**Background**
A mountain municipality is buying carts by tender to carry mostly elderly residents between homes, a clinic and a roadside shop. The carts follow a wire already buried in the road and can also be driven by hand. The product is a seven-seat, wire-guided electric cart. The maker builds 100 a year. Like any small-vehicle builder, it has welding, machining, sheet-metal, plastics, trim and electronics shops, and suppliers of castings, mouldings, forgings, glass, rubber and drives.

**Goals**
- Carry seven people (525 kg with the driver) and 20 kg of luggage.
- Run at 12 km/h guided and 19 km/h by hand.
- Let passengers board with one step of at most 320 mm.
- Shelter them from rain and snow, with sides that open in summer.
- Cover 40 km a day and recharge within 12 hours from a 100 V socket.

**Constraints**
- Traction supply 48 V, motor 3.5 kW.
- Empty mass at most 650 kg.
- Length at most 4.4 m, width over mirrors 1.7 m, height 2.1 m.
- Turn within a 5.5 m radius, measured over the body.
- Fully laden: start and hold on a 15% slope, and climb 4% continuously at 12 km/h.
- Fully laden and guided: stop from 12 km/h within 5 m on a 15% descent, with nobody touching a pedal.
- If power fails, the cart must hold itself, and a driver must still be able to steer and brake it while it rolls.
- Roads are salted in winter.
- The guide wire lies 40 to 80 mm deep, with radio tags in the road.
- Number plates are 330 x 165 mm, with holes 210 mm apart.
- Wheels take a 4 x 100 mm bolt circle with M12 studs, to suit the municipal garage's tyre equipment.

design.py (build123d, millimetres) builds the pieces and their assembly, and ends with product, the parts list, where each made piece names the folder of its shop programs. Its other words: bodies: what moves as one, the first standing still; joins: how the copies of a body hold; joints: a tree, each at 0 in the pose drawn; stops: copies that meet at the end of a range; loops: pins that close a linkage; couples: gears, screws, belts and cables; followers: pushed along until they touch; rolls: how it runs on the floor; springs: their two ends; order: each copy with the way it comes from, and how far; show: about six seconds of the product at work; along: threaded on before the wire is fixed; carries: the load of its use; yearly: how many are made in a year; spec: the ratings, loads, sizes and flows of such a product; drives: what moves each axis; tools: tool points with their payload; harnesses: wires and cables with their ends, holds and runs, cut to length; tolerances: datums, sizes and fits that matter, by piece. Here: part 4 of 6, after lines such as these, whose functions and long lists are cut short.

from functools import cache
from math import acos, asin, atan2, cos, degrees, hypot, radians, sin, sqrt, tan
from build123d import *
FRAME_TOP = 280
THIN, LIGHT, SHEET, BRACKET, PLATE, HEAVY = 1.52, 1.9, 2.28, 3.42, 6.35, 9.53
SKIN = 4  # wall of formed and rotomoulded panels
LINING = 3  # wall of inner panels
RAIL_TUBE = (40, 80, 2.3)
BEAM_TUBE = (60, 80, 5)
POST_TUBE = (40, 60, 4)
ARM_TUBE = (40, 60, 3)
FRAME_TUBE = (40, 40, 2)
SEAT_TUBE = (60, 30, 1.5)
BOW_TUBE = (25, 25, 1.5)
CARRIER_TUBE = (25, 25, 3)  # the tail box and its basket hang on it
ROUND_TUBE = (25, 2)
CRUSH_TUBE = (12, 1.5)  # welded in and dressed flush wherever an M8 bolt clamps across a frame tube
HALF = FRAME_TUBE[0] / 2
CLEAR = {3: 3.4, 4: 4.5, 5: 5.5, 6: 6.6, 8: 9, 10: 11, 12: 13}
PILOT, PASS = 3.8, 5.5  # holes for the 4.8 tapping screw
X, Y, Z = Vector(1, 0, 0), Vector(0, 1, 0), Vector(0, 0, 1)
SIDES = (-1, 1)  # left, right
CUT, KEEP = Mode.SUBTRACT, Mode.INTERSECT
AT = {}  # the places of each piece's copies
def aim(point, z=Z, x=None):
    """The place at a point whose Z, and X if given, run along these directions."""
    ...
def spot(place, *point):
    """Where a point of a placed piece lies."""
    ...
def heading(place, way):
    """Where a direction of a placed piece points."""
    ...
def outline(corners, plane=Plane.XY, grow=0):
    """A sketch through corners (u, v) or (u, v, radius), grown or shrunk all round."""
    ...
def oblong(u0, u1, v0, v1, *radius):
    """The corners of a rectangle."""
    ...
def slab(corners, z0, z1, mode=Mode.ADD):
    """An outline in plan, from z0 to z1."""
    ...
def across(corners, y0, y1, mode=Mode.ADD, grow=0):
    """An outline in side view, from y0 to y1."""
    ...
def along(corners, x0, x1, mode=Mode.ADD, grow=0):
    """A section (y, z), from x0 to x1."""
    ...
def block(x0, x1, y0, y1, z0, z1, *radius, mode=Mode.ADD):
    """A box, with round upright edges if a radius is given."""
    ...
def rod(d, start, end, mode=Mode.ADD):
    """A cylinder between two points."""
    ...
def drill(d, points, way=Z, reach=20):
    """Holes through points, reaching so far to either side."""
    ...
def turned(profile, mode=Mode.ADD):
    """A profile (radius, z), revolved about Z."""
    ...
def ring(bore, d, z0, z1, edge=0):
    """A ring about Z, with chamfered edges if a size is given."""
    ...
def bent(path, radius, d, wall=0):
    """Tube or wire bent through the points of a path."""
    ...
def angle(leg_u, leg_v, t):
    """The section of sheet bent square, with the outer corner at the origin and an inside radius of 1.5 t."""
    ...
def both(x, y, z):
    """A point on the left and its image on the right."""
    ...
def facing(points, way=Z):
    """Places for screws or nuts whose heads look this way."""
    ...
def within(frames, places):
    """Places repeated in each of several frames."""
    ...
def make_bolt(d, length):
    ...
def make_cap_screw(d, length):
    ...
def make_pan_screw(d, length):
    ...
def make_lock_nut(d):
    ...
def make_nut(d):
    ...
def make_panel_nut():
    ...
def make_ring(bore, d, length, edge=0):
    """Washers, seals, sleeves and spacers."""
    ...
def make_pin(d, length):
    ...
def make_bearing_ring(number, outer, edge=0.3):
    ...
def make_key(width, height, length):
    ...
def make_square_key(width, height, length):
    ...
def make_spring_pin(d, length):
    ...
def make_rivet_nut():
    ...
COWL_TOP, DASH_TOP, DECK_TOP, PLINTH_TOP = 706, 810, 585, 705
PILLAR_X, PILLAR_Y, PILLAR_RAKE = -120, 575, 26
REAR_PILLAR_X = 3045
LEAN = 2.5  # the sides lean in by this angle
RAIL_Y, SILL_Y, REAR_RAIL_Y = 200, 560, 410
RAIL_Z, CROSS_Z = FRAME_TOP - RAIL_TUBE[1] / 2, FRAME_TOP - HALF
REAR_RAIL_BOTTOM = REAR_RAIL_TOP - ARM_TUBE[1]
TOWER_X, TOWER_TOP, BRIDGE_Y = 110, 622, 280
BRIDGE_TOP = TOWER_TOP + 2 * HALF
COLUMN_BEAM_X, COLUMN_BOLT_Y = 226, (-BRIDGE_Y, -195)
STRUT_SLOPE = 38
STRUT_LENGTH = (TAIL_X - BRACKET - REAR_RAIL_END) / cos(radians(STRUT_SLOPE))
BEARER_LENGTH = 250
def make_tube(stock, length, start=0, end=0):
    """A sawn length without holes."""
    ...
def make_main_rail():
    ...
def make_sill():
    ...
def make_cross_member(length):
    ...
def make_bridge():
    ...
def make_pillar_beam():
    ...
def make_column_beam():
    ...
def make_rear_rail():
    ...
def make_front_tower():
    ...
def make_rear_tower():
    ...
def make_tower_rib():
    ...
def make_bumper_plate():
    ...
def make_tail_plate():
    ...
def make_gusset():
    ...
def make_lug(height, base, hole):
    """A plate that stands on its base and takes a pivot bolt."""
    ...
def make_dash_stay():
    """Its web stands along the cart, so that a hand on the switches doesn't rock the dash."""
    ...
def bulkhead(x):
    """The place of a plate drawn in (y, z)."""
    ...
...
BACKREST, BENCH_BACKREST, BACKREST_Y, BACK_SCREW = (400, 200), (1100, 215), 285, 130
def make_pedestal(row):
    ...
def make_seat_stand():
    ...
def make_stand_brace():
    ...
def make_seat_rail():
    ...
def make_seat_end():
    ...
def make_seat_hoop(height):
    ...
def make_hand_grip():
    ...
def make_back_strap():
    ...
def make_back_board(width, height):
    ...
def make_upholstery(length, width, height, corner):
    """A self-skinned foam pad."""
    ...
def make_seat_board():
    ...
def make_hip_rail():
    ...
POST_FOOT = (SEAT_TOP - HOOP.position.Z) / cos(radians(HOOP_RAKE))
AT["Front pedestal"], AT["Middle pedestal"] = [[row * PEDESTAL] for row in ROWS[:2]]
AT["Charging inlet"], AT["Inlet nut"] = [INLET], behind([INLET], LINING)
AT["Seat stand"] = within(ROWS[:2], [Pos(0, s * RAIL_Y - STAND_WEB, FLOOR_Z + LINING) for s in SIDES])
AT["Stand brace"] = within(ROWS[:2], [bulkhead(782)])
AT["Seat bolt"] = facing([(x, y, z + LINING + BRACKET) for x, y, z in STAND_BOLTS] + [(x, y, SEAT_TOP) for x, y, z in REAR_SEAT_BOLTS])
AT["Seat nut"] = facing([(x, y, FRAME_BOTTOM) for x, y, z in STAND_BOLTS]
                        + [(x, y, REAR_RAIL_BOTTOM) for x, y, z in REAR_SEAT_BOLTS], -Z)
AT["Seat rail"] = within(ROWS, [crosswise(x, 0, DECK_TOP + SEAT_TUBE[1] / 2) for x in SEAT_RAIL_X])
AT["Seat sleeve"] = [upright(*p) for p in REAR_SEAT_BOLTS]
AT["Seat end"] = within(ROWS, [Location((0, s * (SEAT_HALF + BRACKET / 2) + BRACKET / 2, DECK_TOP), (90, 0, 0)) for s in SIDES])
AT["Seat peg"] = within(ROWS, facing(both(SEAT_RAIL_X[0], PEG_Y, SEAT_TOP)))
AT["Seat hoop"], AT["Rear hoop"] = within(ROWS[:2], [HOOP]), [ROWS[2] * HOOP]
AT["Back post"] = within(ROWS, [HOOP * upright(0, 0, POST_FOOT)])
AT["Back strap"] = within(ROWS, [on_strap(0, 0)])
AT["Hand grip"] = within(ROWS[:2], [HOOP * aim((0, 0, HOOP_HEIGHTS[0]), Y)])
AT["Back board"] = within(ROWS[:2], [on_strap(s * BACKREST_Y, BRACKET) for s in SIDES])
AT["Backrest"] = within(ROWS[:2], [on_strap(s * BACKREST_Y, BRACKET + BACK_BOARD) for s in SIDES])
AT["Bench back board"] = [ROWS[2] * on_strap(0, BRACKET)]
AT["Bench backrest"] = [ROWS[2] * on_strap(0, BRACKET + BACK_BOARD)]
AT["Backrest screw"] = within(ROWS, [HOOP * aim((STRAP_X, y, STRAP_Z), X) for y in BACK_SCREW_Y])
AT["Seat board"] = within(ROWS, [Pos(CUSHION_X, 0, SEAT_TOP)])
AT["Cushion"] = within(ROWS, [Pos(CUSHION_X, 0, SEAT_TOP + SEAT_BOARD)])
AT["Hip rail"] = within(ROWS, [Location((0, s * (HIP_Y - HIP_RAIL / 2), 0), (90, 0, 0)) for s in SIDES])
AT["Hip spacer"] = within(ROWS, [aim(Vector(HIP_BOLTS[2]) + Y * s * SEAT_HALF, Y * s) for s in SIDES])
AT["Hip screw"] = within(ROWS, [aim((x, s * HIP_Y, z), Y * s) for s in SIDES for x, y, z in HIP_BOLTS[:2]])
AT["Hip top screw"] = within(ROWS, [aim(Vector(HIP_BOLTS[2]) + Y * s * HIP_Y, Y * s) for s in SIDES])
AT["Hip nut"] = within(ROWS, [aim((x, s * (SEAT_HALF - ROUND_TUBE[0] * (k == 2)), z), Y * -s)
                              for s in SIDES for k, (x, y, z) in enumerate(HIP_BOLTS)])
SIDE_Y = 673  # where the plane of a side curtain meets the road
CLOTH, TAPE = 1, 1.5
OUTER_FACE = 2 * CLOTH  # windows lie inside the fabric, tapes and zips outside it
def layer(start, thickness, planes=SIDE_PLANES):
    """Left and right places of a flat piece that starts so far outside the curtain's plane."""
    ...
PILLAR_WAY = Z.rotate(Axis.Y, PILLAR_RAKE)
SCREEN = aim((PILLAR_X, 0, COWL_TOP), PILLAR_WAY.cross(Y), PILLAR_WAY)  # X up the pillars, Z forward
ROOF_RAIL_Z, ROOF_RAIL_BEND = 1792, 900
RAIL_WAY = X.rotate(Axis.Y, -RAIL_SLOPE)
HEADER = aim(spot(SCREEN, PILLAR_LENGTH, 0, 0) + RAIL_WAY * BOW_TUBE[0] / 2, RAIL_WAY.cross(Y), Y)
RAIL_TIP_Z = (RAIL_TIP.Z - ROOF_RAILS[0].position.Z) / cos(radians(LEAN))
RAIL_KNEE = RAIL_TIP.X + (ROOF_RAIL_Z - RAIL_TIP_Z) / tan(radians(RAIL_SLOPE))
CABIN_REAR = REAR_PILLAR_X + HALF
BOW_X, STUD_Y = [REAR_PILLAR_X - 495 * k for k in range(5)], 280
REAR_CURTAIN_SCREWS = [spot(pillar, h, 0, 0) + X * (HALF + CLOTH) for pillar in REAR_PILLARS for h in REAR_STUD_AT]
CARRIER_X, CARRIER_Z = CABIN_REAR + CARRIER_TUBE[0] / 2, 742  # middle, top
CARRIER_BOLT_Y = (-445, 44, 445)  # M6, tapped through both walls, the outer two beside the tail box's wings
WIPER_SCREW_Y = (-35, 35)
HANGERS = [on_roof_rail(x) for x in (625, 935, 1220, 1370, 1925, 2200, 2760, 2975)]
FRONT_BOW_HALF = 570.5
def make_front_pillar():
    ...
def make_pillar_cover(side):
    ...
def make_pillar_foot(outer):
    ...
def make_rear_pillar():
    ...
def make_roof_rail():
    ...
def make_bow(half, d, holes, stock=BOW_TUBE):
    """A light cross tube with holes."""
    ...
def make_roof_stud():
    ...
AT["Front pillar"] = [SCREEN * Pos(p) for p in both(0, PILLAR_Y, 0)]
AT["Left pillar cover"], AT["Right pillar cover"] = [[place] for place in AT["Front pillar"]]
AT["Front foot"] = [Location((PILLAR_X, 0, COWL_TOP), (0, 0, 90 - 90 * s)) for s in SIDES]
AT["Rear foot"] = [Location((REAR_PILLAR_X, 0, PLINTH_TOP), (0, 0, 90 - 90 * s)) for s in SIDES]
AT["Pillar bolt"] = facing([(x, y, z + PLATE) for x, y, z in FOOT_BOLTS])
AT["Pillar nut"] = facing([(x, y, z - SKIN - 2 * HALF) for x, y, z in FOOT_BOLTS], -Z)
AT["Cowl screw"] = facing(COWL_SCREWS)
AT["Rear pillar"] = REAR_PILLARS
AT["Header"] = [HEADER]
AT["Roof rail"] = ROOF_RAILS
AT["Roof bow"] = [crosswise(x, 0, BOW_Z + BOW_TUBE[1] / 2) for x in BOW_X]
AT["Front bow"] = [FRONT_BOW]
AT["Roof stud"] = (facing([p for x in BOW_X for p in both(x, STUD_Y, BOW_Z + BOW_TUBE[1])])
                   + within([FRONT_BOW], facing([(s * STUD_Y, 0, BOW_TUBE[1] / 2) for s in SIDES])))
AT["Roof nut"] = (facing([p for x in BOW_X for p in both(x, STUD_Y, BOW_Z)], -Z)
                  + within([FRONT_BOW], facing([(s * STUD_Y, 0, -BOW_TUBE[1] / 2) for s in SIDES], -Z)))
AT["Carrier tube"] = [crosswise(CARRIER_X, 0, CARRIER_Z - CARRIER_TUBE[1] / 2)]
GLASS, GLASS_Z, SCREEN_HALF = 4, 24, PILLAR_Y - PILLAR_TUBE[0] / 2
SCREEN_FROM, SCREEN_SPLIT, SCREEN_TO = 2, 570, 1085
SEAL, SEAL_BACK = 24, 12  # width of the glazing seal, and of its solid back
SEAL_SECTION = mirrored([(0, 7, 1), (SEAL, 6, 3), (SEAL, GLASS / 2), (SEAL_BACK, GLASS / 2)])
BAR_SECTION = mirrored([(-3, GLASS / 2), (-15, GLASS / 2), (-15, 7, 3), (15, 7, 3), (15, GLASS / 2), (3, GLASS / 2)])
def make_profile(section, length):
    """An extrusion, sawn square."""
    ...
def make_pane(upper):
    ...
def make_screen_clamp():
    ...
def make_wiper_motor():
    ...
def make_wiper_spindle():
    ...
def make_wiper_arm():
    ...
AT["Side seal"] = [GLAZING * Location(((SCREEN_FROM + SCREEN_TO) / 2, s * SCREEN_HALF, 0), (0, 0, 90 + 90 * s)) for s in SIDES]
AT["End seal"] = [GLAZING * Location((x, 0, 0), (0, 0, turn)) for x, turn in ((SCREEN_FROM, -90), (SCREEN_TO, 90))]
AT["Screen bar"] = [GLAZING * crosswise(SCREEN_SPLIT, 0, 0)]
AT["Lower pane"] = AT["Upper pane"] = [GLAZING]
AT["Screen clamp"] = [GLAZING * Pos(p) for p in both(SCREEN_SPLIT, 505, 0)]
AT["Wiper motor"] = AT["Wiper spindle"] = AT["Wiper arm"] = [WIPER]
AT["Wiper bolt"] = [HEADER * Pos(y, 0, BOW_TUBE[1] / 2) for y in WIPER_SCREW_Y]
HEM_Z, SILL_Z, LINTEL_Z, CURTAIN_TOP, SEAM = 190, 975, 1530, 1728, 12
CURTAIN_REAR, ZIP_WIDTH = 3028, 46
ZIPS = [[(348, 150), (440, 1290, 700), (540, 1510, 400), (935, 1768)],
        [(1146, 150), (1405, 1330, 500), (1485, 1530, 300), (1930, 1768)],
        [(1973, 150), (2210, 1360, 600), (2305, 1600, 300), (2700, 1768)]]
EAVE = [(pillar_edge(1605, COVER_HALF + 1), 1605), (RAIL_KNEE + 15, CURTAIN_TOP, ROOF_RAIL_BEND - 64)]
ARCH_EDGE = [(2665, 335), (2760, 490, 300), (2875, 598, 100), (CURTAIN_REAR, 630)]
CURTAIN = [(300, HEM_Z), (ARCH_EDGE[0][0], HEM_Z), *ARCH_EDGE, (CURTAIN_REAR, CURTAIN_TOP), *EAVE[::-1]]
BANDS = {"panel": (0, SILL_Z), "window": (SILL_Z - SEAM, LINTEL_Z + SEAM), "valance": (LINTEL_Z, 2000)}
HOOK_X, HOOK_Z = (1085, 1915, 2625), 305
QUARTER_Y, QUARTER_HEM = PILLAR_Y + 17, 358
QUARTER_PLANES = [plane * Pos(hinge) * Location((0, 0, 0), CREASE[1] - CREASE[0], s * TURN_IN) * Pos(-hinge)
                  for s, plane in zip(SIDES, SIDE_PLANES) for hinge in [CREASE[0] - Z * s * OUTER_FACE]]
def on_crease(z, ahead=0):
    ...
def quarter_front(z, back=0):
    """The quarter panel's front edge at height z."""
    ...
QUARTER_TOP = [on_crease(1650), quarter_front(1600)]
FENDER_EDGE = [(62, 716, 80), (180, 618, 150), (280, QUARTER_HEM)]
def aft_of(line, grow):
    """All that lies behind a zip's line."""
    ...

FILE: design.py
@cache
def make_bay(number, band):
    """One of the three bands of a curtain between two zips; bay 0 is the corner ahead of the first zip."""
    with BuildPart() as piece:
        slab(CURTAIN, 0, CLOTH)
        block(0, 4000, *BANDS[band], 0, CLOTH, mode=KEEP)
        start = aft_of(ZIPS[number - 1], -6) if number else aft_of([on_crease(1280), on_crease(1800)], 0)
        extrude(start, CLOTH, dir=Z, mode=KEEP)
        if number < len(ZIPS):
            extrude(aft_of(ZIPS[number], 6), CLOTH, dir=Z, mode=CUT)
    return piece.part


@cache
def make_zip(number):
    with BuildPart() as zipper:
        extrude(aft_of(ZIPS[number], ZIP_WIDTH / 2), TAPE, dir=Z)
        extrude(aft_of(ZIPS[number], -ZIP_WIDTH / 2), TAPE, dir=Z, mode=CUT)
        slab(CURTAIN, 0, TAPE, KEEP)
    return zipper.part

@cache
def make_rear_binding():
    edge = [*ARCH_EDGE, (CURTAIN_REAR, CURTAIN_TOP)]
    with BuildPart() as binding:
        slab(edge + [(CURTAIN_REAR - 28, CURTAIN_TOP), (CURTAIN_REAR - 28, 636), (2869, 609, 110), (2751, 498, 310),
                     (2655, 341)], 0, TAPE)
    return binding.part


@cache
def make_corner_flap():
    with BuildPart() as flap:
        block(CURTAIN_REAR - SEAM, CABIN_REAR + 22, 1065, 1655, 0, CLOTH, 6)
    return flap.part


def through_quarter(place):
    """Where a stem on the dash's flank passes the quarter window."""
    local = QUARTER_PLANES[0].inverse() * place
    way = heading(local, Z)
    return local.position - way * (local.position.Z / way.Z)


@cache
def make_quarter_window():
    top = LINTEL_Z + SEAM
    with BuildPart() as window:
        slab([quarter_front(714, 1), *FENDER_EDGE[:1], (180, 618), (220, 612), (295, 662), on_crease(765, 0.5),
              on_crease(top, 0.5), quarter_front(top, 1)], 0, CLOTH)
        drill(44, [through_quarter(AT[name][0]) for name in ("Side indicator", "Mirror")])
    return window.part


@cache
def make_quarter_skirt():
    with BuildPart() as skirt:
        slab([(180, 618), FENDER_EDGE[2], on_crease(QUARTER_HEM), on_crease(800), (286, 675, 200), (215, 626)], 0, CLOTH)
    return skirt.part


@cache
def make_quarter_valance():
    with BuildPart() as valance:
        slab([quarter_front(LINTEL_Z), on_crease(LINTEL_Z), *QUARTER_TOP], 0, CLOTH)
    return valance.part


@cache
def make_quarter_binding():
    with BuildPart() as binding:
        slab([quarter_front(714), *FENDER_EDGE, (294, QUARTER_HEM), (191, 626, 160), (67, 729, 90), quarter_front(727, 38),
              quarter_front(1622, 38), QUARTER_TOP[1]], 0, TAPE)
    return binding.part


@cache
def make_curtain_track():
    (x, z), (knee, top, radius) = EAVE
    with BuildPart() as track:
        slab([(x, z + 2), (knee, top + 2, radius), (CABIN_REAR, top + 2, 5), (CABIN_REAR, ROOF_RAIL_Z + 11, 5),
              (RAIL_KNEE - 3, ROOF_RAIL_Z + 11, ROOF_RAIL_BEND), (x, RAIL_TIP_Z + 4)], 0, SHEET)
        drill(PASS, HANGERS)
    return track.part


@cache
def make_hanger():
    with BuildPart() as hanger:
        block(-11, 11, -112, 11, 0, TAPE, 4)
        drill(PASS, [(0, 0)])
    return hanger.part


@cache
def make_curtain_hook():
    with BuildPart() as hook:
        block(-28, 28, -20, 20, 0, 2, 5)
        block(-19, 19, -11, 12, 0, 2, 2, mode=CUT)
        block(-10, 10, -22, -12, 0, 8, 2)
        bent([(-5, -16, 4), (-8, -140, 4), (8, -140, 4), (5, -16, 4)], 6, 5)
    return hook.part


REAR_WINDOW = (500, 1150, 1640)  # half width, from, to


@cache
def make_rear_curtain():
    half = [(SIDE_Y - 4 - z * tan(radians(LEAN)), z, 6) for z in (1065, 1772)]
    with BuildPart() as curtain:
        slab(half + [(-y, z, r) for y, z, r in reversed(half)], 0, CLOTH)
        block(-REAR_WINDOW[0], *REAR_WINDOW, 0, CLOTH, 40, mode=CUT)
        drill(PASS, [(p.Y, p.Z) for p in REAR_CURTAIN_SCREWS])
    return curtain.part


@cache
def make_rear_window():
    with BuildPart() as window:
        extrude(outline(oblong(-REAR_WINDOW[0], *REAR_WINDOW, 40), grow=SEAM), CLOTH, dir=Z)
    return window.part


BAYS = ("Corner", "Front", "Middle", "Back")
for bay in BAYS:
    AT[f"{bay} window"], AT[f"{bay} valance"] = layer(0, CLOTH), layer(CLOTH, CLOTH)
for bay in BAYS[1:]:
    AT[f"{bay} panel"], AT[f"{bay} zip"] = layer(CLOTH, CLOTH), layer(OUTER_FACE, TAPE)
AT["Rear binding"] = layer(OUTER_FACE, TAPE)
AT["Corner flap"] = layer(OUTER_FACE + TAPE, CLOTH)
AT["Quarter window"] = layer(0, CLOTH, QUARTER_PLANES)
AT["Quarter skirt"] = AT["Quarter valance"] = layer(CLOTH, CLOTH, QUARTER_PLANES)
AT["Quarter binding"] = layer(OUTER_FACE, TAPE, QUARTER_PLANES)
AT["Curtain track"] = layer(OUTER_FACE - SHEET, SHEET)
AT["Hanger"] = within(layer(OUTER_FACE, TAPE), [Pos(p) for p in HANGERS])
AT["Hanger screw"] = [plane * aim(p, Z * -s) for s, plane in zip(SIDES, layer(OUTER_FACE + TAPE, 0)) for p in HANGERS]
AT["Curtain hook"] = [plane * aim((x, HOOK_Z), Z * -s, X * -s) for s, plane in zip(SIDES, layer(OUTER_FACE, 0)) for x in HOOK_X]
AT["Rear curtain"], AT["Rear window"] = [bulkhead(CABIN_REAR)], [bulkhead(CABIN_REAR + CLOTH)]
AT["Rear curtain screw"] = facing(REAR_CURTAIN_SCREWS, X)

# ---------------------------------------------------------------- tail box and basket
TAIL_BOX = (CABIN_REAR + 1, 3250, 470, 548)  # x from, to, half width, lower edge
TAIL_TOP = CARRIER_Z + SHEET
BASKET, WIRE, RIM_WIRE = (3135, 3412, 475, 975), 5, 8  # x from, to, half width, top
BASKET_FLOOR = TAIL_TOP + WIRE / 2
RIM_Z, RIM_OUT = (860, BASKET[3] - 5), (WIRE + RIM_WIRE) / 2
RIB_PATH = [(BASKET[0], 0, BASKET[3]), (BASKET[0], 0, BASKET_FLOOR), (BASKET[1], 0, BASKET_FLOOR), (BASKET[1], 0, BASKET[3])]
RUNNER_PATH = [(0, -BASKET[2], BASKET[3]), *both(0, BASKET[2], BASKET_FLOOR + WIRE), (0, BASKET[2], BASKET[3])]
RIM_PATH = [(BASKET[0] - RIM_OUT, 44.2, 0), (BASKET[0] - RIM_OUT, BASKET[2] + RIM_OUT, 0),
            *both(BASKET[1] + RIM_OUT, -BASKET[2] - RIM_OUT, 0), (BASKET[0] - RIM_OUT, -BASKET[2] - RIM_OUT, 0),
            (BASKET[0] - RIM_OUT, 43.8, 0)]
GUARD_PATH = [(3152, 0, RIM_Z[1] + RIM_WIRE / 2), (3152, 0, 1062), (3290, 0, 1044), (3396, 0, 1008),
              (3396, 0, RIM_Z[1] + RIM_WIRE / 2)]
WIRE_BEND = 18
AT["Tail lamp"] = facing(both(TAIL_BOX[1], 300, 610), X)
AT["Rear turn lamp"] = facing(both(TAIL_BOX[1], 400, 610), X)


@cache
def make_wire(path, d):
    with BuildPart() as wire:
        bent(path, WIRE_BEND, d)
    return wire.part


@cache
def make_tail_box():
    x0, x1, half, low = TAIL_BOX
    fold = 2.5 * SHEET
    heel_x, heel_z = CABIN_REAR + CARRIER_TUBE[0], CARRIER_Z - CARRIER_TUBE[1]  # each wing butts against the tube
    with BuildPart() as wing:
        along([(half - u, TAIL_TOP - v, *r) for u, v, *r in angle(20, TAIL_TOP - low, SHEET)], x0, x1)
        across([(heel_x, TAIL_TOP), (heel_x, heel_z), (3122, heel_z, 10), (3140, 625, 20), (x1 - 14, low), (x1 - 10, low),
                (x1 - 10, TAIL_TOP)], 0, half, KEEP)
    with BuildPart() as box:
        block(x0, x1 - fold, fold - half, half - fold, CARRIER_Z, TAIL_TOP)
        across([(x1 - u, TAIL_TOP - v, *r) for u, v, *r in angle(20, TAIL_TOP - low, SHEET)], 10 - half, half - 10)
        add(wing.part)
        mirror(wing.part, Plane.XZ)
        drill(CLEAR[6], [(CARRIER_X, y, CARRIER_Z) for y in CARRIER_BOLT_Y])
        drill(STEM_HOLE, [p.position for p in AT["Tail lamp"] + AT["Rear turn lamp"]], X)
    return box.part


AT["Tail box"] = [Pos()]
AT["Basket rib"] = [Pos(0, 88 * k, 0) for k in range(-5, 6)]
AT["Basket runner"] = [Pos(x, 0, 0) for x in (3204, 3274, 3344)]
AT["Basket rim"] = [Pos(0, 0, z) for z in RIM_Z]
AT["Basket guard"] = [Pos(p) for p in both(0, BASKET[2] + RIM_OUT, 0)]
AT["Rear lamp nut"] = behind(AT["Tail lamp"] + AT["Rear turn lamp"], SHEET)
AT["Tail box screw"] = within(AT["Carrier tube"], [Pos(y, 0, CARRIER_TUBE[1] / 2 + SHEET) for y in CARRIER_BOLT_Y])


# ---------------------------------------------------------------- sockets of the bought units
MOTOR_REAR = heading(MOTOR.inverse(), X)
STEM_END = (0, 0, -14)
# in each piece's own axes: the socket's mouth, the way out and the plug
PORTS = {
    "Battery": [((124, -220, 150), X, "Deutsch 8")],
    "Inverter": [((81, -30, 26), X, "Deutsch 6"), ((81, 60, 26), X, "Deutsch 8")],
    "Contactor": [((36, 0, 35), X, "Deutsch 4")],
    "Disconnect": [((41, 0, 35), X, "Deutsch 2")],
    "Converter": [((71, 0, 18), X, "Deutsch 4")],
    "Charger": [((20, 60, 91), Z, "Deutsch 4"), ((20, -90, 91), Z, "Deutsch 3")],
    "Auxiliary battery": [((0, 0, 104), Z, "Deutsch 4")],
    "Tag antenna": [((126, 0, 60), X, "Deutsch 4")],
    "Charging inlet": [(STEM_END, -Z, "lead")],
    "Motor stator": [(MOTOR_REAR * 91 + Z * 210, MOTOR_REAR, "Deutsch 6")],
    "Holding brake": [(MOTOR_REAR * 88 + Z * 42, MOTOR_REAR, "Deutsch 2")],
    "Steering servo": [((34, 0, -160), X, "Deutsch 4")],
    "Brake servo": [((34, 0, -160), X, "Deutsch 4")],
    "Clutch coil": [((-39, 0, 119), -X, "Superseal 2")],
    "Master cylinder": [((0, 0, -126), -Z, "Superseal 2")],
    "Accelerator base": [((0, 32, 0), Y, "Superseal 3")],
    "Guide coil": [((28, 0, 30), X, "M8 3")],
    "Wiper motor": [((-10, -81, -20), -Y, "Superseal 3")],
    "Horn": [((0, -36, 24), -Y, "lead")],
    "Headlamp": [(STEM_END, -Z, "Superseal 2")],
    "Front turn lamp": [(STEM_END, -Z, "Superseal 2")],
    "Rear turn lamp": [(STEM_END, -Z, "Superseal 2")],
    "Side indicator": [(STEM_END, -Z, "JST PH 2")],
    "Tail lamp": [(STEM_END, -Z, "Superseal 3")],
    "Stop button": [((0, 0, -36), -Z, "JST XH 2")],
    "Key switch": [((0, 0, -36), -Z, "JST VH 2")],
    "Mode panel": [(STEM_END, -Z, "Micro-Fit 2x2")],
    "Camera": [(STEM_END, -Z, "Micro-Fit 2x2")],
}


def sockets(name):
    for mouth, way, plug in PORTS[name]:
        rod(17, Vector(mouth) - way * 10, mouth)


@cache
def make_grommet(wall):
    with BuildPart() as grommet:
        ring(24, 34, -2.5, wall + 2.5, 1)
        turned(oblong(15, 20, 0, wall), CUT)
    return grommet.part


AT["Grommet"], AT["Tail grommet"] = [Pos(*FLOOR_LEAD_AT[:2], FRAME_TOP)], [TAIL_LEAD]

# ---------------------------------------------------------------- tie mounts of the looms and hoses
RAIL_INSIDE, LOOM_Z, TIE_HEIGHT = RAIL_Y - HALF, 220, 11
RAIL_TIES = [-170, 250, 620, 950, 1300, 1620, 1920, 2220]
DECK_TIES = [-300, -180, -20, 200]
COWL_TIES = [-440, -250, -120, 250, 440]
PILLAR_TIES = [200, 460, 720, 980]
# the copy that carries each mount, the point on its face, that face's normal and the bundle's way
MOUNTS = {
    **{f"r{k}": ("Main rail-1", (x, -RAIL_INSIDE, LOOM_Z), Y, X) for k, x in enumerate(RAIL_TIES)},
    **{f"b{k}": ("Main rail-2", (x, RAIL_INSIDE, LOOM_Z), -Y, X) for k, x in enumerate(RAIL_TIES) if k},
    **{f"d{k}": ("Pillar beam-2", (REAR_PILLAR_X, y, PLINTH_TOP - SKIN - 2 * HALF), -Z, Y) for k, y in enumerate(DECK_TIES)},
    **{f"c{k}": ("Pillar beam-1", (PILLAR_X - HALF, y, COWL_TOP - 28), -X, Y) for k, y in enumerate(COWL_TIES)},
    **{f"p{k}": ("Front pillar-2", spot(SCREEN, up, SCREEN_HALF, -9), -Y, PILLAR_WAY) for k, up in enumerate(PILLAR_TIES)},
    **{f"h{k}": ("Header-1", HEADER.position + RAIL_WAY * BOW_TUBE[0] / 2 + Y * y, RAIL_WAY, Y) for k, y in enumerate((420, 130))},
    "front": ("Front tower-1", (-TOWER_X, 85, 530), X, Y),
    "bar": ("Front tower-1", (-TOWER_X - BRACKET, 20, 300), -X, Z),
    "rear": ("Rear tower-1", (TOWER_X, 85, 570), -X, Y),
    "beam": ("Column beam-1", (COLUMN_BEAM_X - HALF, 225, TOWER_TOP + HALF), -X, Z),
    "dash": ("Column beam-1", (COLUMN_BEAM_X, 60, BRIDGE_TOP), Z, Y),
    "bridge": ("Bridge-2", (50, BRIDGE_Y, BRIDGE_TOP), Z, X),
    "right": ("Main rail-2", (40, RAIL_INSIDE, LOOM_Z), -Y, X),
    "window": ("Rear tower-1", (TOWER_X, 170, 430), -X, Z),
    "hoses": ("Rear tower-1", (TOWER_X, 30, 420), -X, Z),
    "across": ("Front tower-1", (-TOWER_X, 60, 400), X, Y),
    "stand": ("Seat stand-4", (1690, RAIL_Y - STAND_WEB, 560), -Y, X),
    "under": ("Battery bearer-1", (2490, -RAIL_INSIDE, CROSS_Z), Y, X),
    "bearer": ("Battery bearer-1", (2620, -RAIL_INSIDE, CROSS_Z), Y, X),
    "rise": ("Rear rail-1", (2800, HALF - REAR_RAIL_Y, 548), Y, X),
    "tray": ("Power tray-1", (3050, 230, REAR_RAIL_BOTTOM - LIGHT), -Z, X),
    **{f"{name}{k + 1}": mount for k, s in enumerate(SIDES) for name, mount in {
        "t": ("Tail box-1", (TAIL_BOX[1] - SHEET, s * 180, 690), -X, Y),
        "flex": (f"Main rail-{k + 1}", (-40, s * RAIL_Y, FRAME_TOP), Z, Y),
        "brace": ("Swing brace-1", (SWING_X + 95, s * 100 + 20, SWING_Z + HALF), Z, X),
        "arm": (f"Swing arm-{k + 1}", (2720, s * (REAR_RAIL_Y - HALF), SWING_Z), Y * -s, X)}.items()},
    "tail": ("Tail box-1", (TAIL_BOX[1] - SHEET, 0, 650), -X, Z),
}


@cache
def make_tie_mount():
    with BuildPart() as mount:
        block(-10, 10, -10, 10, 0, 1.8, 2)
        block(-5.5, 5.5, -2.5, 2.5, 0, 5.5)
        block(-3, 3, -3, 3, 1.8, 4, mode=CUT)
    return mount.part


AT["Tie mount"] = [aim(point, normal, way) for copy, point, normal, way in MOUNTS.values()]

if __name__ == "__main__":
    assembly = Compound(children=[
        *[at * make_main_rail() for at in AT["Main rail"]],  # Main rail
        *[at * make_cross_member(2 * (RAIL_Y - HALF)) for at in AT["Cross member"]],  # Cross member
        *[at * make_cross_member(SILL_Y - RAIL_Y - 2 * HALF) for at in AT["Outrigger"]],  # Outrigger
        *[at * make_sill() for at in AT["Sill"]],  # Sill
        *[at * make_tube(BEAM_TUBE, 2 * (SILL_Y + HALF)) for at in AT["Rear beam"]],  # Rear beam
        *[at * make_tube(POST_TUBE, REAR_RAIL_BOTTOM - FRAME_TOP) for at in AT["Rear post"]],  # Rear post
        *[at * make_rear_rail() for at in AT["Rear rail"]],  # Rear rail
        *[at * make_gusset() for at in AT["Gusset"]],  # Gusset
        *[at * make_tube(FRAME_TUBE, PLINTH_TOP - DECK_TOP - 2 * HALF) for at in AT["Deck post"]],  # Deck post
        *[at * make_pillar_beam() for at in AT["Pillar beam"]],  # Pillar beam
        *[at * make_tube(FRAME_TUBE, STRUT_LENGTH, -STRUT_SLOPE, -STRUT_SLOPE - LEAN) for at in AT["Tail strut"]],  # Tail strut
        *[at * make_tail_plate() for at in AT["Tail plate"]],  # Tail plate
        *[at * make_tube(FRAME_TUBE, BEARER_LENGTH) for at in AT["Battery bearer"]],  # Battery bearer
        *[at * make_battery_tray() for at in AT["Battery tray"]],  # Battery tray
        *[at * make_power_tray() for at in AT["Power tray"]],  # Power tray
        *[at * make_bumper_plate() for at in AT["Bumper plate"]],  # Bumper plate
        *[at * make_front_tower() for at in AT["Front tower"]],  # Front tower
        *[at * make_rear_tower() for at in AT["Rear tower"]],  # Rear tower
        *[at * make_tower_rib() for at in AT["Tower rib"]],  # Tower rib
        *[at * make_bridge() for at in AT["Bridge"]],  # Bridge
        *[at * make_column_beam() for at in AT["Column beam"]],  # Column beam
        *[at * make_dash_stay() for at in AT["Dash stay"]],  # Dash stay
        *[at * make_lug(FRONT_LUG, 32, 10) for at in AT["Front damper lug"]],  # Front damper lug
        *[at * make_lug(REAR_LUG, 50, 10) for at in AT["Rear damper lug"]],  # Rear damper lug
        *[at * make_swing_lug() for at in AT["Swing lug"]],  # Swing lug
        *[at * make_pedal_lug() for at in AT["Pedal lug"]],  # Pedal lug
        *[at * make_brake_servo_lug() for at in AT["Brake servo lug"]],  # Brake servo lug
        *[at * make_tube(CRUSH_TUBE, RAIL_TUBE[1]) for at in AT["Rail sleeve"]],  # Rail sleeve
        *[at * make_tube(CRUSH_TUBE, ARM_TUBE[1]) for at in AT["Deck sleeve"]],  # Deck sleeve
        *[at * make_tube(CRUSH_TUBE, FRAME_TUBE[1]) for at in AT["Beam sleeve"]],  # Beam sleeve
        *[at * make_step_bracket() for at in AT["Step bracket"]],  # Step bracket
        *[at * make_floor() for at in AT["Floor"]],  # Floor
        *[at * make_floor_mat() for at in AT["Floor mat"]],  # Floor mat

        *[at * make_side_step(-1) for at in AT["Left step"]],  # Left step
        *[at * make_side_step(1) for at in AT["Right step"]],  # Right step
        *[at * make_pan_screw(4.8, 16) for at in AT["Floor screw"]],  # Floor screw
        *[at * make_mud_flap() for at in AT["Mud flap"]],  # Mud flap
        *[at * make_pan_screw(5, 20) for at in AT["Flap screw"]],  # Flap screw
        *[at * make_lock_nut(5) for at in AT["Flap nut"]],  # Flap nut
        *[at * make_wheel() for at in AT["Wheel"]],  # Wheel
        *[at * make_tyre() for at in AT["Tyre"]],  # Tyre
        *[at * make_valve() for at in AT["Valve"]],  # Valve
        *[at * make_centre_cap() for at in AT["Centre cap"]],  # Centre cap
        *[at * make_wheel_nut() for at in AT["Wheel nut"]],  # Wheel nut
        *[at * make_wheel_stud() for at in AT["Wheel stud"]],  # Wheel stud
        *[at * make_front_hub() for at in AT["Front hub"]],  # Front hub
        *[at * make_rear_hub() for at in AT["Rear hub"]],  # Rear hub
        *[at * make_brake_disc() for at in AT["Brake disc"]],  # Brake disc
        *[at * make_caliper() for at in AT["Caliper"]],  # Caliper
        *[at * make_bolt(8, 25) for at in AT["Caliper bolt"]],  # Caliper bolt
        *[at * make_knuckle() for at in AT["Knuckle"]],  # Knuckle
        *[at * make_spindle() for at in AT["Spindle"]],  # Spindle
        *[at * make_bearing_ring(6205, False) for at in AT["Front bearing inner"]],  # Front bearing inner
        *[at * make_bearing_ring(6205, True) for at in AT["Front bearing outer"]],  # Front bearing outer
        *[at * make_ring(25.2, 32, FRONT_BEARING_Z[1] - FRONT_BEARING_Z[0] - 15, 0.3) for at in AT["Bearing spacer"]],  # Bearing spacer
        *[at * make_ring(17, 30, 3) for at in AT["Spindle washer"]],  # Spindle washer
        *[at * make_lock_nut(16) for at in AT["Spindle nut"]],  # Spindle nut
        *[at * make_wishbone_leg() for at in AT["Wishbone leg"]],  # Wishbone leg
        *[at * make_ring(35.94, EYE_D, 24, 0.5) for at in AT["Wishbone eye"]],  # Wishbone eye
        *[at * make_ring(24, SLEEVE_D, sleeve_length(LONG_PIVOT)) for at in AT["Wishbone sleeve"]],  # Wishbone sleeve
        *[at * make_ring(12.2, 18, LONG_PIVOT) for at in AT["Wishbone spacer"]],  # Wishbone spacer
        *[at * make_pivot_bush() for at in AT["Wishbone bush"]],  # Wishbone bush
        *[at * make_bolt(12, 250) for at in AT["Wishbone bolt"]],  # Wishbone bolt
        *[at * make_lock_nut(12) for at in AT["Wishbone nut"]],  # Wishbone nut
        *[at * make_spring_perch() for at in AT["Spring perch"]],  # Spring perch
        *[at * make_ball_housing() for at in AT["Ball housing"]],  # Ball housing
        *[at * make_ball_stud() for at in AT["Ball stud"]],  # Ball stud
        *[at * make_damper_body() for at in AT["Damper body"]],  # Damper body
        *[at * make_spring_collar() for at in AT["Spring collar"]],  # Spring collar
        *[at * make_damper_rod() for at in AT["Damper rod"]],  # Damper rod
        *[at * make_road_spring(*FRONT_SPRING[:2]) for at in AT["Front spring"]],  # Front spring
        *[at * make_road_spring(*REAR_SPRING[:2]) for at in AT["Rear spring"]],  # Rear spring
        *[at * make_bolt(10, 45) for at in AT["Damper bolt"]],  # Damper bolt
        *[at * make_lock_nut(10) for at in AT["Damper nut"]],  # Damper nut
        *[at * make_swing_arm() for at in AT["Swing arm"]],  # Swing arm
        *[at * make_tube(FRAME_TUBE, 2 * (REAR_RAIL_Y - HALF)) for at in AT["Swing brace"]],  # Swing brace
        *[at * make_ring(24, SLEEVE_D, sleeve_length(SHORT_PIVOT), 0.5) for at in AT["Swing sleeve"]],  # Swing sleeve
        *[at * make_ring(12.2, 18, SHORT_PIVOT, 0.3) for at in AT["Swing spacer"]],  # Swing spacer
        *[at * make_pivot_bush() for at in AT["Swing bush"]],  # Swing bush
        *[at * make_bolt(12, 90) for at in AT["Swing bolt"]],  # Swing bolt
        *[at * make_lock_nut(12) for at in AT["Swing nut"]],  # Swing nut
        *[at * make_axle_saddle() for at in AT["Axle saddle"]],  # Axle saddle
        *[at * make_u_bolt() for at in AT["U-bolt"]],  # U-bolt
        *[at * make_clamp_plate() for at in AT["Clamp plate"]],  # Clamp plate
        *[at * make_lock_nut(10) for at in AT["U-bolt nut"]],  # U-bolt nut
        *[at * make_case(False) for at in AT["Left case"]],  # Left case
        *[at * make_case(True) for at in AT["Right case"]],  # Right case
        *[at * make_cap_screw(8, 25) for at in AT["Case screw"]],  # Case screw
        *[at * make_pin(6, 20) for at in AT["Case dowel"]],  # Case dowel
        *[at * make_ring(12.2, 16, 1.5) for at in AT["Plug seal"]],  # Plug seal
        *[at * make_bolt(12, 14) for at in AT["Breather"]],  # Breather
        *[at * make_bolt(12, 14) for at in AT["Oil plug"]],  # Oil plug
        *[at * make_differential_carrier() for at in AT["Differential carrier"]],  # Differential carrier
        *[at * make_side_gear() for at in AT["Side gear"]],  # Side gear
        *[at * make_final_gear() for at in AT["Final gear"]],  # Final gear
        *[at * make_bolt(8, 30) for at in AT["Final gear bolt"]],  # Final gear bolt
        *[at * make_gear(MODULE, FIRST_TEETH, PINION_WIDTH, 20) for at in AT["First gear"]],  # First gear
        *[at * make_gear(MODULE, PINION_TEETH, PINION_WIDTH, 20) for at in AT["Pinion"]],  # Pinion
        *[at * make_countershaft() for at in AT["Countershaft"]],  # Countershaft
        *[at * make_square_key(*COUNTER_KEY[:3]) for at in AT["Counter key"]],  # Counter key
        *[at * make_ring(20.1, 27, CASE_DEPTH - COLLAR - PINION_WIDTH, 0.3) for at in AT["Gear spacer"]],  # Gear spacer
        *[at * make_bearing_ring(6007, False) for at in AT["Carrier bearing inner"]],  # Carrier bearing inner
        *[at * make_bearing_ring(6007, True) for at in AT["Carrier bearing outer"]],  # Carrier bearing outer
        *[at * make_bearing_ring(6204, False) for at in AT["Counter bearing inner"]],  # Counter bearing inner
        *[at * make_bearing_ring(6204, True) for at in AT["Counter bearing outer"]],  # Counter bearing outer
        *[at * make_motor_stator() for at in AT["Motor stator"]],  # Motor stator
        *[at * make_motor_rotor() for at in AT["Motor rotor"]],  # Motor rotor
        *[at * make_cap_screw(8, 35) for at in AT["Motor screw"]],  # Motor screw
        *[at * make_ring(8.4, 24, 2) for at in AT["Pinion washer"]],  # Pinion washer
        *[at * make_bolt(8, 20) for at in AT["Pinion bolt"]],  # Pinion bolt
        *[at * make_holding_brake() for at in AT["Holding brake"]],  # Holding brake
        *[at * make_brake_rotor() for at in AT["Holding brake rotor"]],  # Holding brake rotor
        *[at * make_cap_screw(8, 70) for at in AT["Holding brake screw"]],  # Holding brake screw
        *[at * make_axle_flange() for at in AT["Axle flange"]],  # Axle flange
        *[at * make_bolt(10, 30) for at in AT["Axle flange bolt"]],  # Axle flange bolt
        *[at * make_ring(25.05, 40, 7, 0.5) for at in AT["Oil seal"]],  # Oil seal
        *[at * make_tube(AXLE_TUBE, KINGPIN_Y + AXLE_END[0] - CASE_PAD - 12) for at in AT["Axle tube"]],  # Axle tube
        *[at * make_axle_end() for at in AT["Axle end"]],  # Axle end
        *[at * make_half_shaft() for at in AT["Half shaft"]],  # Half shaft
        *[at * make_bearing_ring(6208, False, 1.1) for at in AT["Rear bearing inner"]],  # Rear bearing inner
        *[at * make_bearing_ring(6208, True) for at in AT["Rear bearing outer"]],  # Rear bearing outer
        *[at * make_caliper_plate() for at in AT["Caliper plate"]],  # Caliper plate
        *[at * make_cap_screw(8, 20) for at in AT["Retainer screw"]],  # Retainer screw
        *[at * make_key(*HUB_KEY[:3]) for at in AT["Hub key"]],  # Hub key
        *[at * make_ring(CLEAR[10], 50, PLATE) for at in AT["Hub washer"]],  # Hub washer
        *[at * make_bolt(10, 25) for at in AT["Hub bolt"]],  # Hub bolt
        *[at * make_rack_housing() for at in AT["Rack housing"]],  # Rack housing
        *[at * make_rack_bar() for at in AT["Rack bar"]],  # Rack bar
        *[at * make_steering_pinion() for at in AT["Steering pinion"]],  # Steering pinion
        *[at * make_bellows() for at in AT["Rack bellows"]],  # Rack bellows
        *[at * make_tie_rod() for at in AT["Tie rod"]],  # Tie rod
        *[at * make_tie_rod_stud() for at in AT["Tie rod stud"]],  # Tie rod stud
        *[at * make_bolt(10, 20) for at in AT["Rack bolt"]],  # Rack bolt
        *[at * make_bolt(12, 35) for at in AT["Tie rod bolt"]],  # Tie rod bolt
        *[at * make_servo_plate() for at in AT["Servo plate"]],  # Servo plate
        *[at * make_cap_screw(6, 16) for at in AT["Servo plate screw"]],  # Servo plate screw
        *[at * make_servo_case() for at in AT["Steering servo"]],  # Steering servo
        *[at * make_servo_shaft() for at in AT["Steering servo shaft"]],  # Steering servo shaft
        *[at * make_cap_screw(5, 16) for at in AT["Steering servo screw"]],  # Steering servo screw
        *[at * make_gear(STEER_MODULE, SERVO_TEETH, STEER_WIDTH, 14) for at in AT["Servo gear"]],  # Servo gear
        *[at * make_gear(STEER_MODULE, STEER_TEETH, STEER_WIDTH, 16) for at in AT["Steering gear"]],  # Steering gear
        *[at * make_gear_cover() for at in AT["Gear cover"]],  # Gear cover
        *[at * make_pan_screw(4.8, 16) for at in AT["Gear cover screw"]],  # Gear cover screw
        *[at * make_clutch_coil() for at in AT["Clutch coil"]],  # Clutch coil
        *[at * make_clutch_rotor() for at in AT["Clutch rotor"]],  # Clutch rotor
        *[at * make_yoke() for at in AT["Yoke"]],  # Yoke
        *[at * make_cardan_cross() for at in AT["Cardan cross"]],  # Cardan cross
        *[at * make_steering_shaft(LOWER_SHAFT - YOKE_END) for at in AT["Lower shaft"]],  # Lower shaft
        *[at * make_steering_shaft(COLUMN_TOP - YOKE_END) for at in AT["Column shaft"]],  # Column shaft
        *[at * make_spring_pin(6, 20) for at in AT["Shaft pin"]],  # Shaft pin
        *[at * make_spring_pin(6, 40) for at in AT["Steering wheel pin"]],  # Steering wheel pin
        *[at * make_column_jacket() for at in AT["Column jacket"]],  # Column jacket
        *[at * make_bearing_ring(6804, False) for at in AT["Column bearing inner"]],  # Column bearing inner
        *[at * make_bearing_ring(6804, True) for at in AT["Column bearing outer"]],  # Column bearing outer
        *[at * make_tube(FRAME_TUBE, COLUMN_POST, 0, WHEEL_RAKE - 90) for at in AT["Column post"]],  # Column post
        *[at * make_column_foot() for at in AT["Column foot"]],  # Column foot
        *[at * make_bolt(8, 60) for at in AT["Column bolt"]],  # Column bolt
        *[at * make_lock_nut(8) for at in AT["Column nut"]],  # Column nut
        *[at * make_steering_wheel() for at in AT["Steering wheel"]],  # Steering wheel
        *[at * make_brake_pedal() for at in AT["Brake pedal"]],  # Brake pedal
        *[at * make_pedal_pad(BRACKET) for at in AT["Pedal plate"]],  # Pedal plate
        *[at * make_pedal_pad(MAT) for at in AT["Pedal rubber"]],  # Pedal rubber
        *[at * make_ring(24, SLEEVE_D, sleeve_length(SHORT_PIVOT), 0.5) for at in AT["Pedal sleeve"]],  # Pedal sleeve
        *[at * make_ring(12.2, 18, SHORT_PIVOT, 0.3) for at in AT["Pedal spacer"]],  # Pedal spacer
        *[at * make_pivot_bush() for at in AT["Pedal bush"]],  # Pedal bush
        *[at * make_bolt(12, 80) for at in AT["Pedal bolt"]],  # Pedal bolt
        *[at * make_lock_nut(12) for at in AT["Pedal nut"]],  # Pedal nut
        *[at * make_master_cylinder() for at in AT["Master cylinder"]],  # Master cylinder
        *[at * make_pushrod() for at in AT["Pushrod"]],  # Pushrod
        *[at * make_clevis() for at in AT["Clevis"]],  # Clevis
        *[at * make_ring(RETURN_SPRING[0] - 2 * RETURN_SPRING[1], RETURN_SPRING[0], RETURN_SPRING[2]) for at in AT["Return spring"]],  # Return spring
        *[at * make_cap_screw(6, 16) for at in AT["Cylinder bolt"]],  # Cylinder bolt
        *[at * make_spring_pin(8, 16) for at in AT["Clevis pin"]],  # Clevis pin
        *[at * make_servo_case() for at in AT["Brake servo"]],  # Brake servo
        *[at * make_servo_shaft() for at in AT["Brake servo shaft"]],  # Brake servo shaft
        *[at * make_cap_screw(5, 12) for at in AT["Brake servo screw"]],  # Brake servo screw
        *[at * make_brake_lever() for at in AT["Brake lever"]],  # Brake lever
        *[at * make_spring_pin(*LEVER_PIN) for at in AT["Lever pin"]],  # Lever pin
        *[at * make_ring(*SERVO_WASHER) for at in AT["Servo washer"]],  # Servo washer
        *[at * make_bolt(5, 10) for at in AT["Servo bolt"]],  # Servo bolt
        *[at * make_accelerator_base() for at in AT["Accelerator base"]],  # Accelerator base
        *[at * make_accelerator_pedal() for at in AT["Accelerator pedal"]],  # Accelerator pedal
        *[at * make_bolt(6, 16) for at in AT["Accelerator bolt"]],  # Accelerator bolt
        *[at * make_unit("Battery") for at in AT["Battery"]],  # Battery
        *[at * make_bolt(8, 20) for at in AT["Battery bolt"]],  # Battery bolt
        *[at * make_lock_nut(8) for at in AT["Battery nut"]],  # Battery nut
        *[at * make_unit("Inverter", 5) for at in AT["Inverter"]],  # Inverter
        *[at * make_unit("Contactor") for at in AT["Contactor"]],  # Contactor
        *[at * make_unit("Disconnect") for at in AT["Disconnect"]],  # Disconnect
        *[at * make_unit("Converter", 12) for at in AT["Converter"]],  # Converter
        *[at * make_unit("Charger", 16) for at in AT["Charger"]],  # Charger
        *[at * make_unit("Auxiliary battery") for at in AT["Auxiliary battery"]],  # Auxiliary battery
        *[at * make_unit("Tag antenna") for at in AT["Tag antenna"]],  # Tag antenna
        *[at * make_inlet() for at in AT["Charging inlet"]],  # Charging inlet
        *[at * make_panel_nut() for at in AT["Inlet nut"]],  # Inlet nut
        *[at * make_pan_screw(4.8, 16) for at in AT["Power unit screw"]],  # Power unit screw
        *[at * make_pan_screw(4.8, 16) for at in AT["Charger screw"]],  # Charger screw
        *[at * make_pan_screw(5, 16) for at in AT["Antenna screw"]],  # Antenna screw
        *[at * make_lock_nut(5) for at in AT["Antenna nut"]],  # Antenna nut
        *[at * make_nut(8) for at in AT["Terminal nut"]],  # Terminal nut
        *[at * make_nut(8) for at in AT["Phase nut"]],  # Phase nut
        *[at * make_bolt(6, 20) for at in AT["Earth stud"]],  # Earth stud
        *[at * make_nut(6) for at in AT["Earth nut"]],  # Earth nut
        *[at * make_lock_nut(6) for at in AT["Earth lock nut"]],  # Earth lock nut
        *[at * make_sensor_bar() for at in AT["Sensor bar"]],  # Sensor bar
        *[at * make_bolt(8, 100) for at in AT["Sensor bar bolt"]],  # Sensor bar bolt
        *[at * make_lock_nut(8) for at in AT["Sensor bar nut"]],  # Sensor bar nut
        *[at * make_guide_coil() for at in AT["Guide coil"]],  # Guide coil
        *[at * make_pan_screw(4.8, 16) for at in AT["Coil screw"]],  # Coil screw
        *[at * make_controller_box() for at in AT["Controller box"]],  # Controller box
        *[at * make_controller_board() for at in AT["Controller board"]],  # Controller board
        *[at * make_controller_lid() for at in AT["Controller lid"]],  # Controller lid
        *[at * make_pan_screw(3, 8) for at in AT["Board screw"]],  # Board screw
        *[at * make_pan_screw(3, 8) for at in AT["Lid screw"]],  # Lid screw
        *[at * make_cap_screw(5, 12) for at in AT["Controller screw"]],  # Controller screw
        *[at * make_horn() for at in AT["Horn"]],  # Horn
        *[at * make_lock_nut(8) for at in AT["Horn nut"]],  # Horn nut
        *[at * make_switch(40, 28) for at in AT["Stop button"]],  # Stop button
        *[at * make_switch(14, 30) for at in AT["Key switch"]],  # Key switch
        *[at * make_mode_panel() for at in AT["Mode panel"]],  # Mode panel
        *[at * make_panel_nut() for at in AT["Dash nut"]],  # Dash nut
        *[at * make_lamp(80, 34) for at in AT["Headlamp"]],  # Headlamp
        *[at * make_lamp(56, 26) for at in AT["Front turn lamp"]],  # Front turn lamp
        *[at * make_lamp(56, 26) for at in AT["Rear turn lamp"]],  # Rear turn lamp
        *[at * make_lamp(80, 34) for at in AT["Tail lamp"]],  # Tail lamp
        *[at * make_side_indicator() for at in AT["Side indicator"]],  # Side indicator
        *[at * make_panel_nut() for at in AT["Front lamp nut"]],  # Front lamp nut
        *[at * make_panel_nut() for at in AT["Rear lamp nut"]],  # Rear lamp nut
        *[at * make_camera() for at in AT["Camera"]],  # Camera
        *[at * make_panel_nut() for at in AT["Camera nut"]],  # Camera nut
        *[at * make_cowl() for at in AT["Cowl"]],  # Cowl
        *[at * make_pan_screw(4.8, 16) for at in AT["Cowl screw"]],  # Cowl screw
        *[at * make_left_bezel() for at in AT["Left bezel"]],  # Left bezel
        *[at * make_right_bezel() for at in AT["Right bezel"]],  # Right bezel
        *[at * make_front_bumper() for at in AT["Front bumper"]],  # Front bumper
        *[at * make_rear_bumper() for at in AT["Rear bumper"]],  # Rear bumper
        *[at * make_rivet_nut() for at in AT["Rivet nut"]],  # Rivet nut
        *[at * make_pan_screw(6, 25) for at in AT["Front bumper screw"]],  # Front bumper screw
        *[at * make_pan_screw(6, 25) for at in AT["Rear bumper screw"]],  # Rear bumper screw
        *[at * make_plate_holder() for at in AT["Plate holder"]],  # Plate holder
        *[at * make_pan_screw(6, 25) for at in AT["Holder screw"]],  # Holder screw
        *[at * make_number_plate() for at in AT["Number plate"]],  # Number plate
        *[at * make_pan_screw(4.8, 16) for at in AT["Front plate screw"]],  # Front plate screw
        *[at * make_pan_screw(6, 25) for at in AT["Rear plate screw"]],  # Rear plate screw
        *[at * make_front_liner() for at in AT["Front liner"]],  # Front liner

        *[at * make_pan_screw(4.8, 16) for at in AT["Liner screw"]],  # Liner screw
        *[at * make_dash() for at in AT["Dash"]],  # Dash
        *[at * make_pan_screw(4.8, 16) for at in AT["Dash screw"]],  # Dash screw
        *[at * make_mirror() for at in AT["Mirror"]],  # Mirror
        *[at * make_rear_body() for at in AT["Rear body"]],  # Rear body
        *[at * make_roof(True) for at in AT["Front roof"]],  # Front roof
        *[at * make_roof(False) for at in AT["Rear roof"]],  # Rear roof
        *[at * make_camera_pod() for at in AT["Camera pod"]],  # Camera pod
        *[at * make_pedestal(0) for at in AT["Front pedestal"]],  # Front pedestal
        *[at * make_pedestal(1) for at in AT["Middle pedestal"]],  # Middle pedestal
        *[at * make_seat_stand() for at in AT["Seat stand"]],  # Seat stand
        *[at * make_seat_rail() for at in AT["Seat rail"]],  # Seat rail
        *[at * make_tube(CRUSH_TUBE, SEAT_TUBE[1]) for at in AT["Seat sleeve"]],  # Seat sleeve
        *[at * make_stand_brace() for at in AT["Stand brace"]],  # Stand brace
        *[at * make_seat_end() for at in AT["Seat end"]],  # Seat end
        *[at * make_pin(12, 11) for at in AT["Seat peg"]],  # Seat peg
        *[at * make_seat_hoop(HOOP_HEIGHTS[0]) for at in AT["Seat hoop"]],  # Seat hoop
        *[at * make_seat_hoop(HOOP_HEIGHTS[1]) for at in AT["Rear hoop"]],  # Rear hoop
        *[at * make_tube(ROUND_TUBE, STRAP_Z + 20 - POST_FOOT, -HOOP_RAKE) for at in AT["Back post"]],  # Back post
        *[at * make_back_strap() for at in AT["Back strap"]],  # Back strap
        *[at * make_bolt(8, 110) for at in AT["Seat bolt"]],  # Seat bolt
        *[at * make_lock_nut(8) for at in AT["Seat nut"]],  # Seat nut
        *[at * make_hand_grip() for at in AT["Hand grip"]],  # Hand grip
        *[at * make_back_board(*BACKREST) for at in AT["Back board"]],  # Back board
        *[at * make_back_board(*BENCH_BACKREST) for at in AT["Bench back board"]],  # Bench back board
        *[at * make_upholstery(*BACKREST, 65, 50) for at in AT["Backrest"]],  # Backrest
        *[at * make_upholstery(*BENCH_BACKREST, 65, 50) for at in AT["Bench backrest"]],  # Bench backrest
        *[at * make_pan_screw(4.8, 12) for at in AT["Backrest screw"]],  # Backrest screw
        *[at * make_seat_board() for at in AT["Seat board"]],  # Seat board
        *[at * make_upholstery(CUSHION[1] - CUSHION[0], 2 * CUSHION[2], CUSHION[3], 66) for at in AT["Cushion"]],  # Cushion
        *[at * make_hip_rail() for at in AT["Hip rail"]],  # Hip rail
        *[at * make_ring(CLEAR[6], 18, BRACKET) for at in AT["Hip spacer"]],  # Hip spacer
        *[at * make_pan_screw(6, 40) for at in AT["Hip screw"]],  # Hip screw
        *[at * make_pan_screw(6, 65) for at in AT["Hip top screw"]],  # Hip top screw
        *[at * make_lock_nut(6) for at in AT["Hip nut"]],  # Hip nut
        *[at * make_front_pillar() for at in AT["Front pillar"]],  # Front pillar
        *[at * make_rear_pillar() for at in AT["Rear pillar"]],  # Rear pillar
        *[at * make_pillar_foot(PILLAR_Y + 15) for at in AT["Front foot"]],  # Front foot
        *[at * make_pillar_foot(620) for at in AT["Rear foot"]],  # Rear foot
        *[at * make_pillar_cover(-1) for at in AT["Left pillar cover"]],  # Left pillar cover
        *[at * make_pillar_cover(1) for at in AT["Right pillar cover"]],  # Right pillar cover
        *[at * make_bolt(8, 65) for at in AT["Pillar bolt"]],  # Pillar bolt
        *[at * make_lock_nut(8) for at in AT["Pillar nut"]],  # Pillar nut
        *[at * make_bow(598, CLEAR[6], WIPER_SCREW_Y) for at in AT["Header"]],  # Header
        *[at * make_roof_rail() for at in AT["Roof rail"]],  # Roof rail
        *[at * make_bow(588, CLEAR[8], (-STUD_Y, STUD_Y)) for at in AT["Roof bow"]],  # Roof bow
        *[at * make_bow(FRONT_BOW_HALF, CLEAR[8], (-STUD_Y, STUD_Y)) for at in AT["Front bow"]],  # Front bow
        *[at * make_bow(612, 6, CARRIER_BOLT_Y, CARRIER_TUBE) for at in AT["Carrier tube"]],  # Carrier tube
        *[at * make_roof_stud() for at in AT["Roof stud"]],  # Roof stud
        *[at * make_lock_nut(8) for at in AT["Roof nut"]],  # Roof nut
        *[at * make_profile(tuple(SEAL_SECTION), SCREEN_TO - SCREEN_FROM) for at in AT["Side seal"]],  # Side seal
        *[at * make_profile(tuple(SEAL_SECTION), 2 * (SCREEN_HALF - SEAL)) for at in AT["End seal"]],  # End seal
        *[at * make_profile(tuple(BAR_SECTION), 2 * (SCREEN_HALF - SEAL)) for at in AT["Screen bar"]],  # Screen bar
        *[at * make_pane(False) for at in AT["Lower pane"]],  # Lower pane
        *[at * make_pane(True) for at in AT["Upper pane"]],  # Upper pane
        *[at * make_screen_clamp() for at in AT["Screen clamp"]],  # Screen clamp
        *[at * make_wiper_motor() for at in AT["Wiper motor"]],  # Wiper motor
        *[at * make_wiper_spindle() for at in AT["Wiper spindle"]],  # Wiper spindle
        *[at * make_wiper_arm() for at in AT["Wiper arm"]],  # Wiper arm
        *[at * make_bolt(6, 35) for at in AT["Wiper bolt"]],  # Wiper bolt
        *[at * make_curtain_track() for at in AT["Curtain track"]],  # Curtain track
        *[at * make_bay(1, "panel") for at in AT["Front panel"]],  # Front panel
        *[at * make_bay(2, "panel") for at in AT["Middle panel"]],  # Middle panel
        *[at * make_bay(3, "panel") for at in AT["Back panel"]],  # Back panel
        *[at * make_bay(0, "window") for at in AT["Corner window"]],  # Corner window
        *[at * make_bay(1, "window") for at in AT["Front window"]],  # Front window
        *[at * make_bay(2, "window") for at in AT["Middle window"]],  # Middle window
        *[at * make_bay(3, "window") for at in AT["Back window"]],  # Back window
        *[at * make_bay(0, "valance") for at in AT["Corner valance"]],  # Corner valance
        *[at * make_bay(1, "valance") for at in AT["Front valance"]],  # Front valance
        *[at * make_bay(2, "valance") for at in AT["Middle valance"]],  # Middle valance
        *[at * make_bay(3, "valance") for at in AT["Back valance"]],  # Back valance
        *[at * make_zip(0) for at in AT["Front zip"]],  # Front zip
        *[at * make_zip(1) for at in AT["Middle zip"]],  # Middle zip
        *[at * make_zip(2) for at in AT["Back zip"]],  # Back zip
        *[at * make_rear_binding() for at in AT["Rear binding"]],  # Rear binding
        *[at * make_corner_flap() for at in AT["Corner flap"]],  # Corner flap
        *[at * make_quarter_window() for at in AT["Quarter window"]],  # Quarter window
        *[at * make_quarter_skirt() for at in AT["Quarter skirt"]],  # Quarter skirt
        *[at * make_quarter_valance() for at in AT["Quarter valance"]],  # Quarter valance
        *[at * make_quarter_binding() for at in AT["Quarter binding"]],  # Quarter binding
        *[at * make_hanger() for at in AT["Hanger"]],  # Hanger
        *[at * make_pan_screw(4.8, 16) for at in AT["Hanger screw"]],  # Hanger screw
        *[at * make_curtain_hook() for at in AT["Curtain hook"]],  # Curtain hook
        *[at * make_rear_curtain() for at in AT["Rear curtain"]],  # Rear curtain
        *[at * make_rear_window() for at in AT["Rear window"]],  # Rear window
        *[at * make_pan_screw(4.8, 16) for at in AT["Rear curtain screw"]],  # Rear curtain screw
        *[at * make_tail_box() for at in AT["Tail box"]],  # Tail box
        *[at * make_wire(tuple(RIB_PATH), WIRE) for at in AT["Basket rib"]],  # Basket rib
        *[at * make_wire(tuple(RUNNER_PATH), WIRE) for at in AT["Basket runner"]],  # Basket runner
        *[at * make_wire(tuple(RIM_PATH), RIM_WIRE) for at in AT["Basket rim"]],  # Basket rim
        *[at * make_wire(tuple(GUARD_PATH), RIM_WIRE) for at in AT["Basket guard"]],  # Basket guard
        *[at * make_bolt(6, 30) for at in AT["Tail box screw"]],  # Tail box screw
        *[at * make_grommet(SHEET + LINING) for at in AT["Grommet"]],  # Grommet
        *[at * make_grommet(SKIN) for at in AT["Tail grommet"]],  # Tail grommet
        *[at * make_tie_mount() for at in AT["Tie mount"]],  # Tie mount
    ])

# ---------------------------------------------------------------- materials, finishes and bought units
STEEL, STRONG, STAINLESS = "mild steel S235", "structural steel S355", "stainless steel 304"
SHAFTING, GEAR_STEEL = "steel C45", "case-hardening steel 16MnCr5"
ALUMINIUM, EXTRUDED, CAST_ALUMINIUM = "aluminium 5052-H32", "aluminium 6063-T6", "aluminium A356"
ACETAL, RUBBER = "acetal (POM)", "rubber EPDM"
BLACK, CHARCOAL, ZINC = "black paint", "dark grey paint", "zinc steel"
WHITE, GRAPHITE, IVORY, AMBER = "#f2f2f0 plastic", "#2b2d30 plastic", "#d9d6cc plastic", "#f08a14 plastic"
GREY, ZIP_GREEN = "#c4c4c2 fabric", "#14261f fabric"

BALL_JOINT = "knurled press-in suspension ball joint, 24 mm ball, M14 stud"
SHOCK_ABSORBER = "shock absorber 230 mm, 46 mm stroke, with bump stops and a threaded body"
DIFFERENTIAL = "bevel differential gearbox 700 N m"
TRACTION_MOTOR = "AC traction motor 48 V 3.5 kW, 15 N m rated, 55 N m peak, with encoder and thermistor"
HOLDING_BRAKE = "spring-applied holding brake, size 14, 24 V 50 W, 60 N m"
STEERING_RACK = "steering rack with pinion, bellows and tie rods, 140 mm in three turns"
SERVO = "CAN servo 48 V 250 W with multi-turn absolute encoder and 7:1 planetary gearbox, 15 N m rated, 45 N m peak"
CLUTCH = "spring-engaged tooth clutch 12 V 12 W, 40 N m"
CARDAN_JOINT = "steering cardan joint with 16 mm stubs"
MASTER_CYLINDER = "tandem master cylinder 19 mm with reservoir and stop-lamp switch"
ACCELERATOR_UNIT = "Hall accelerator pedal 5 V with return spring"
TURN_LAMP = "sealed LED turn lamp 56 mm, 12 V 3 W"
WIPER_MOTOR = "wiper gear motor 12 V 25 W, 170 degree sweep, self-parking"


def made(material, finish, *threads, **more):
    return {"material": material, "finish": finish, **({"threads": list(threads)} if threads else {}), **more}
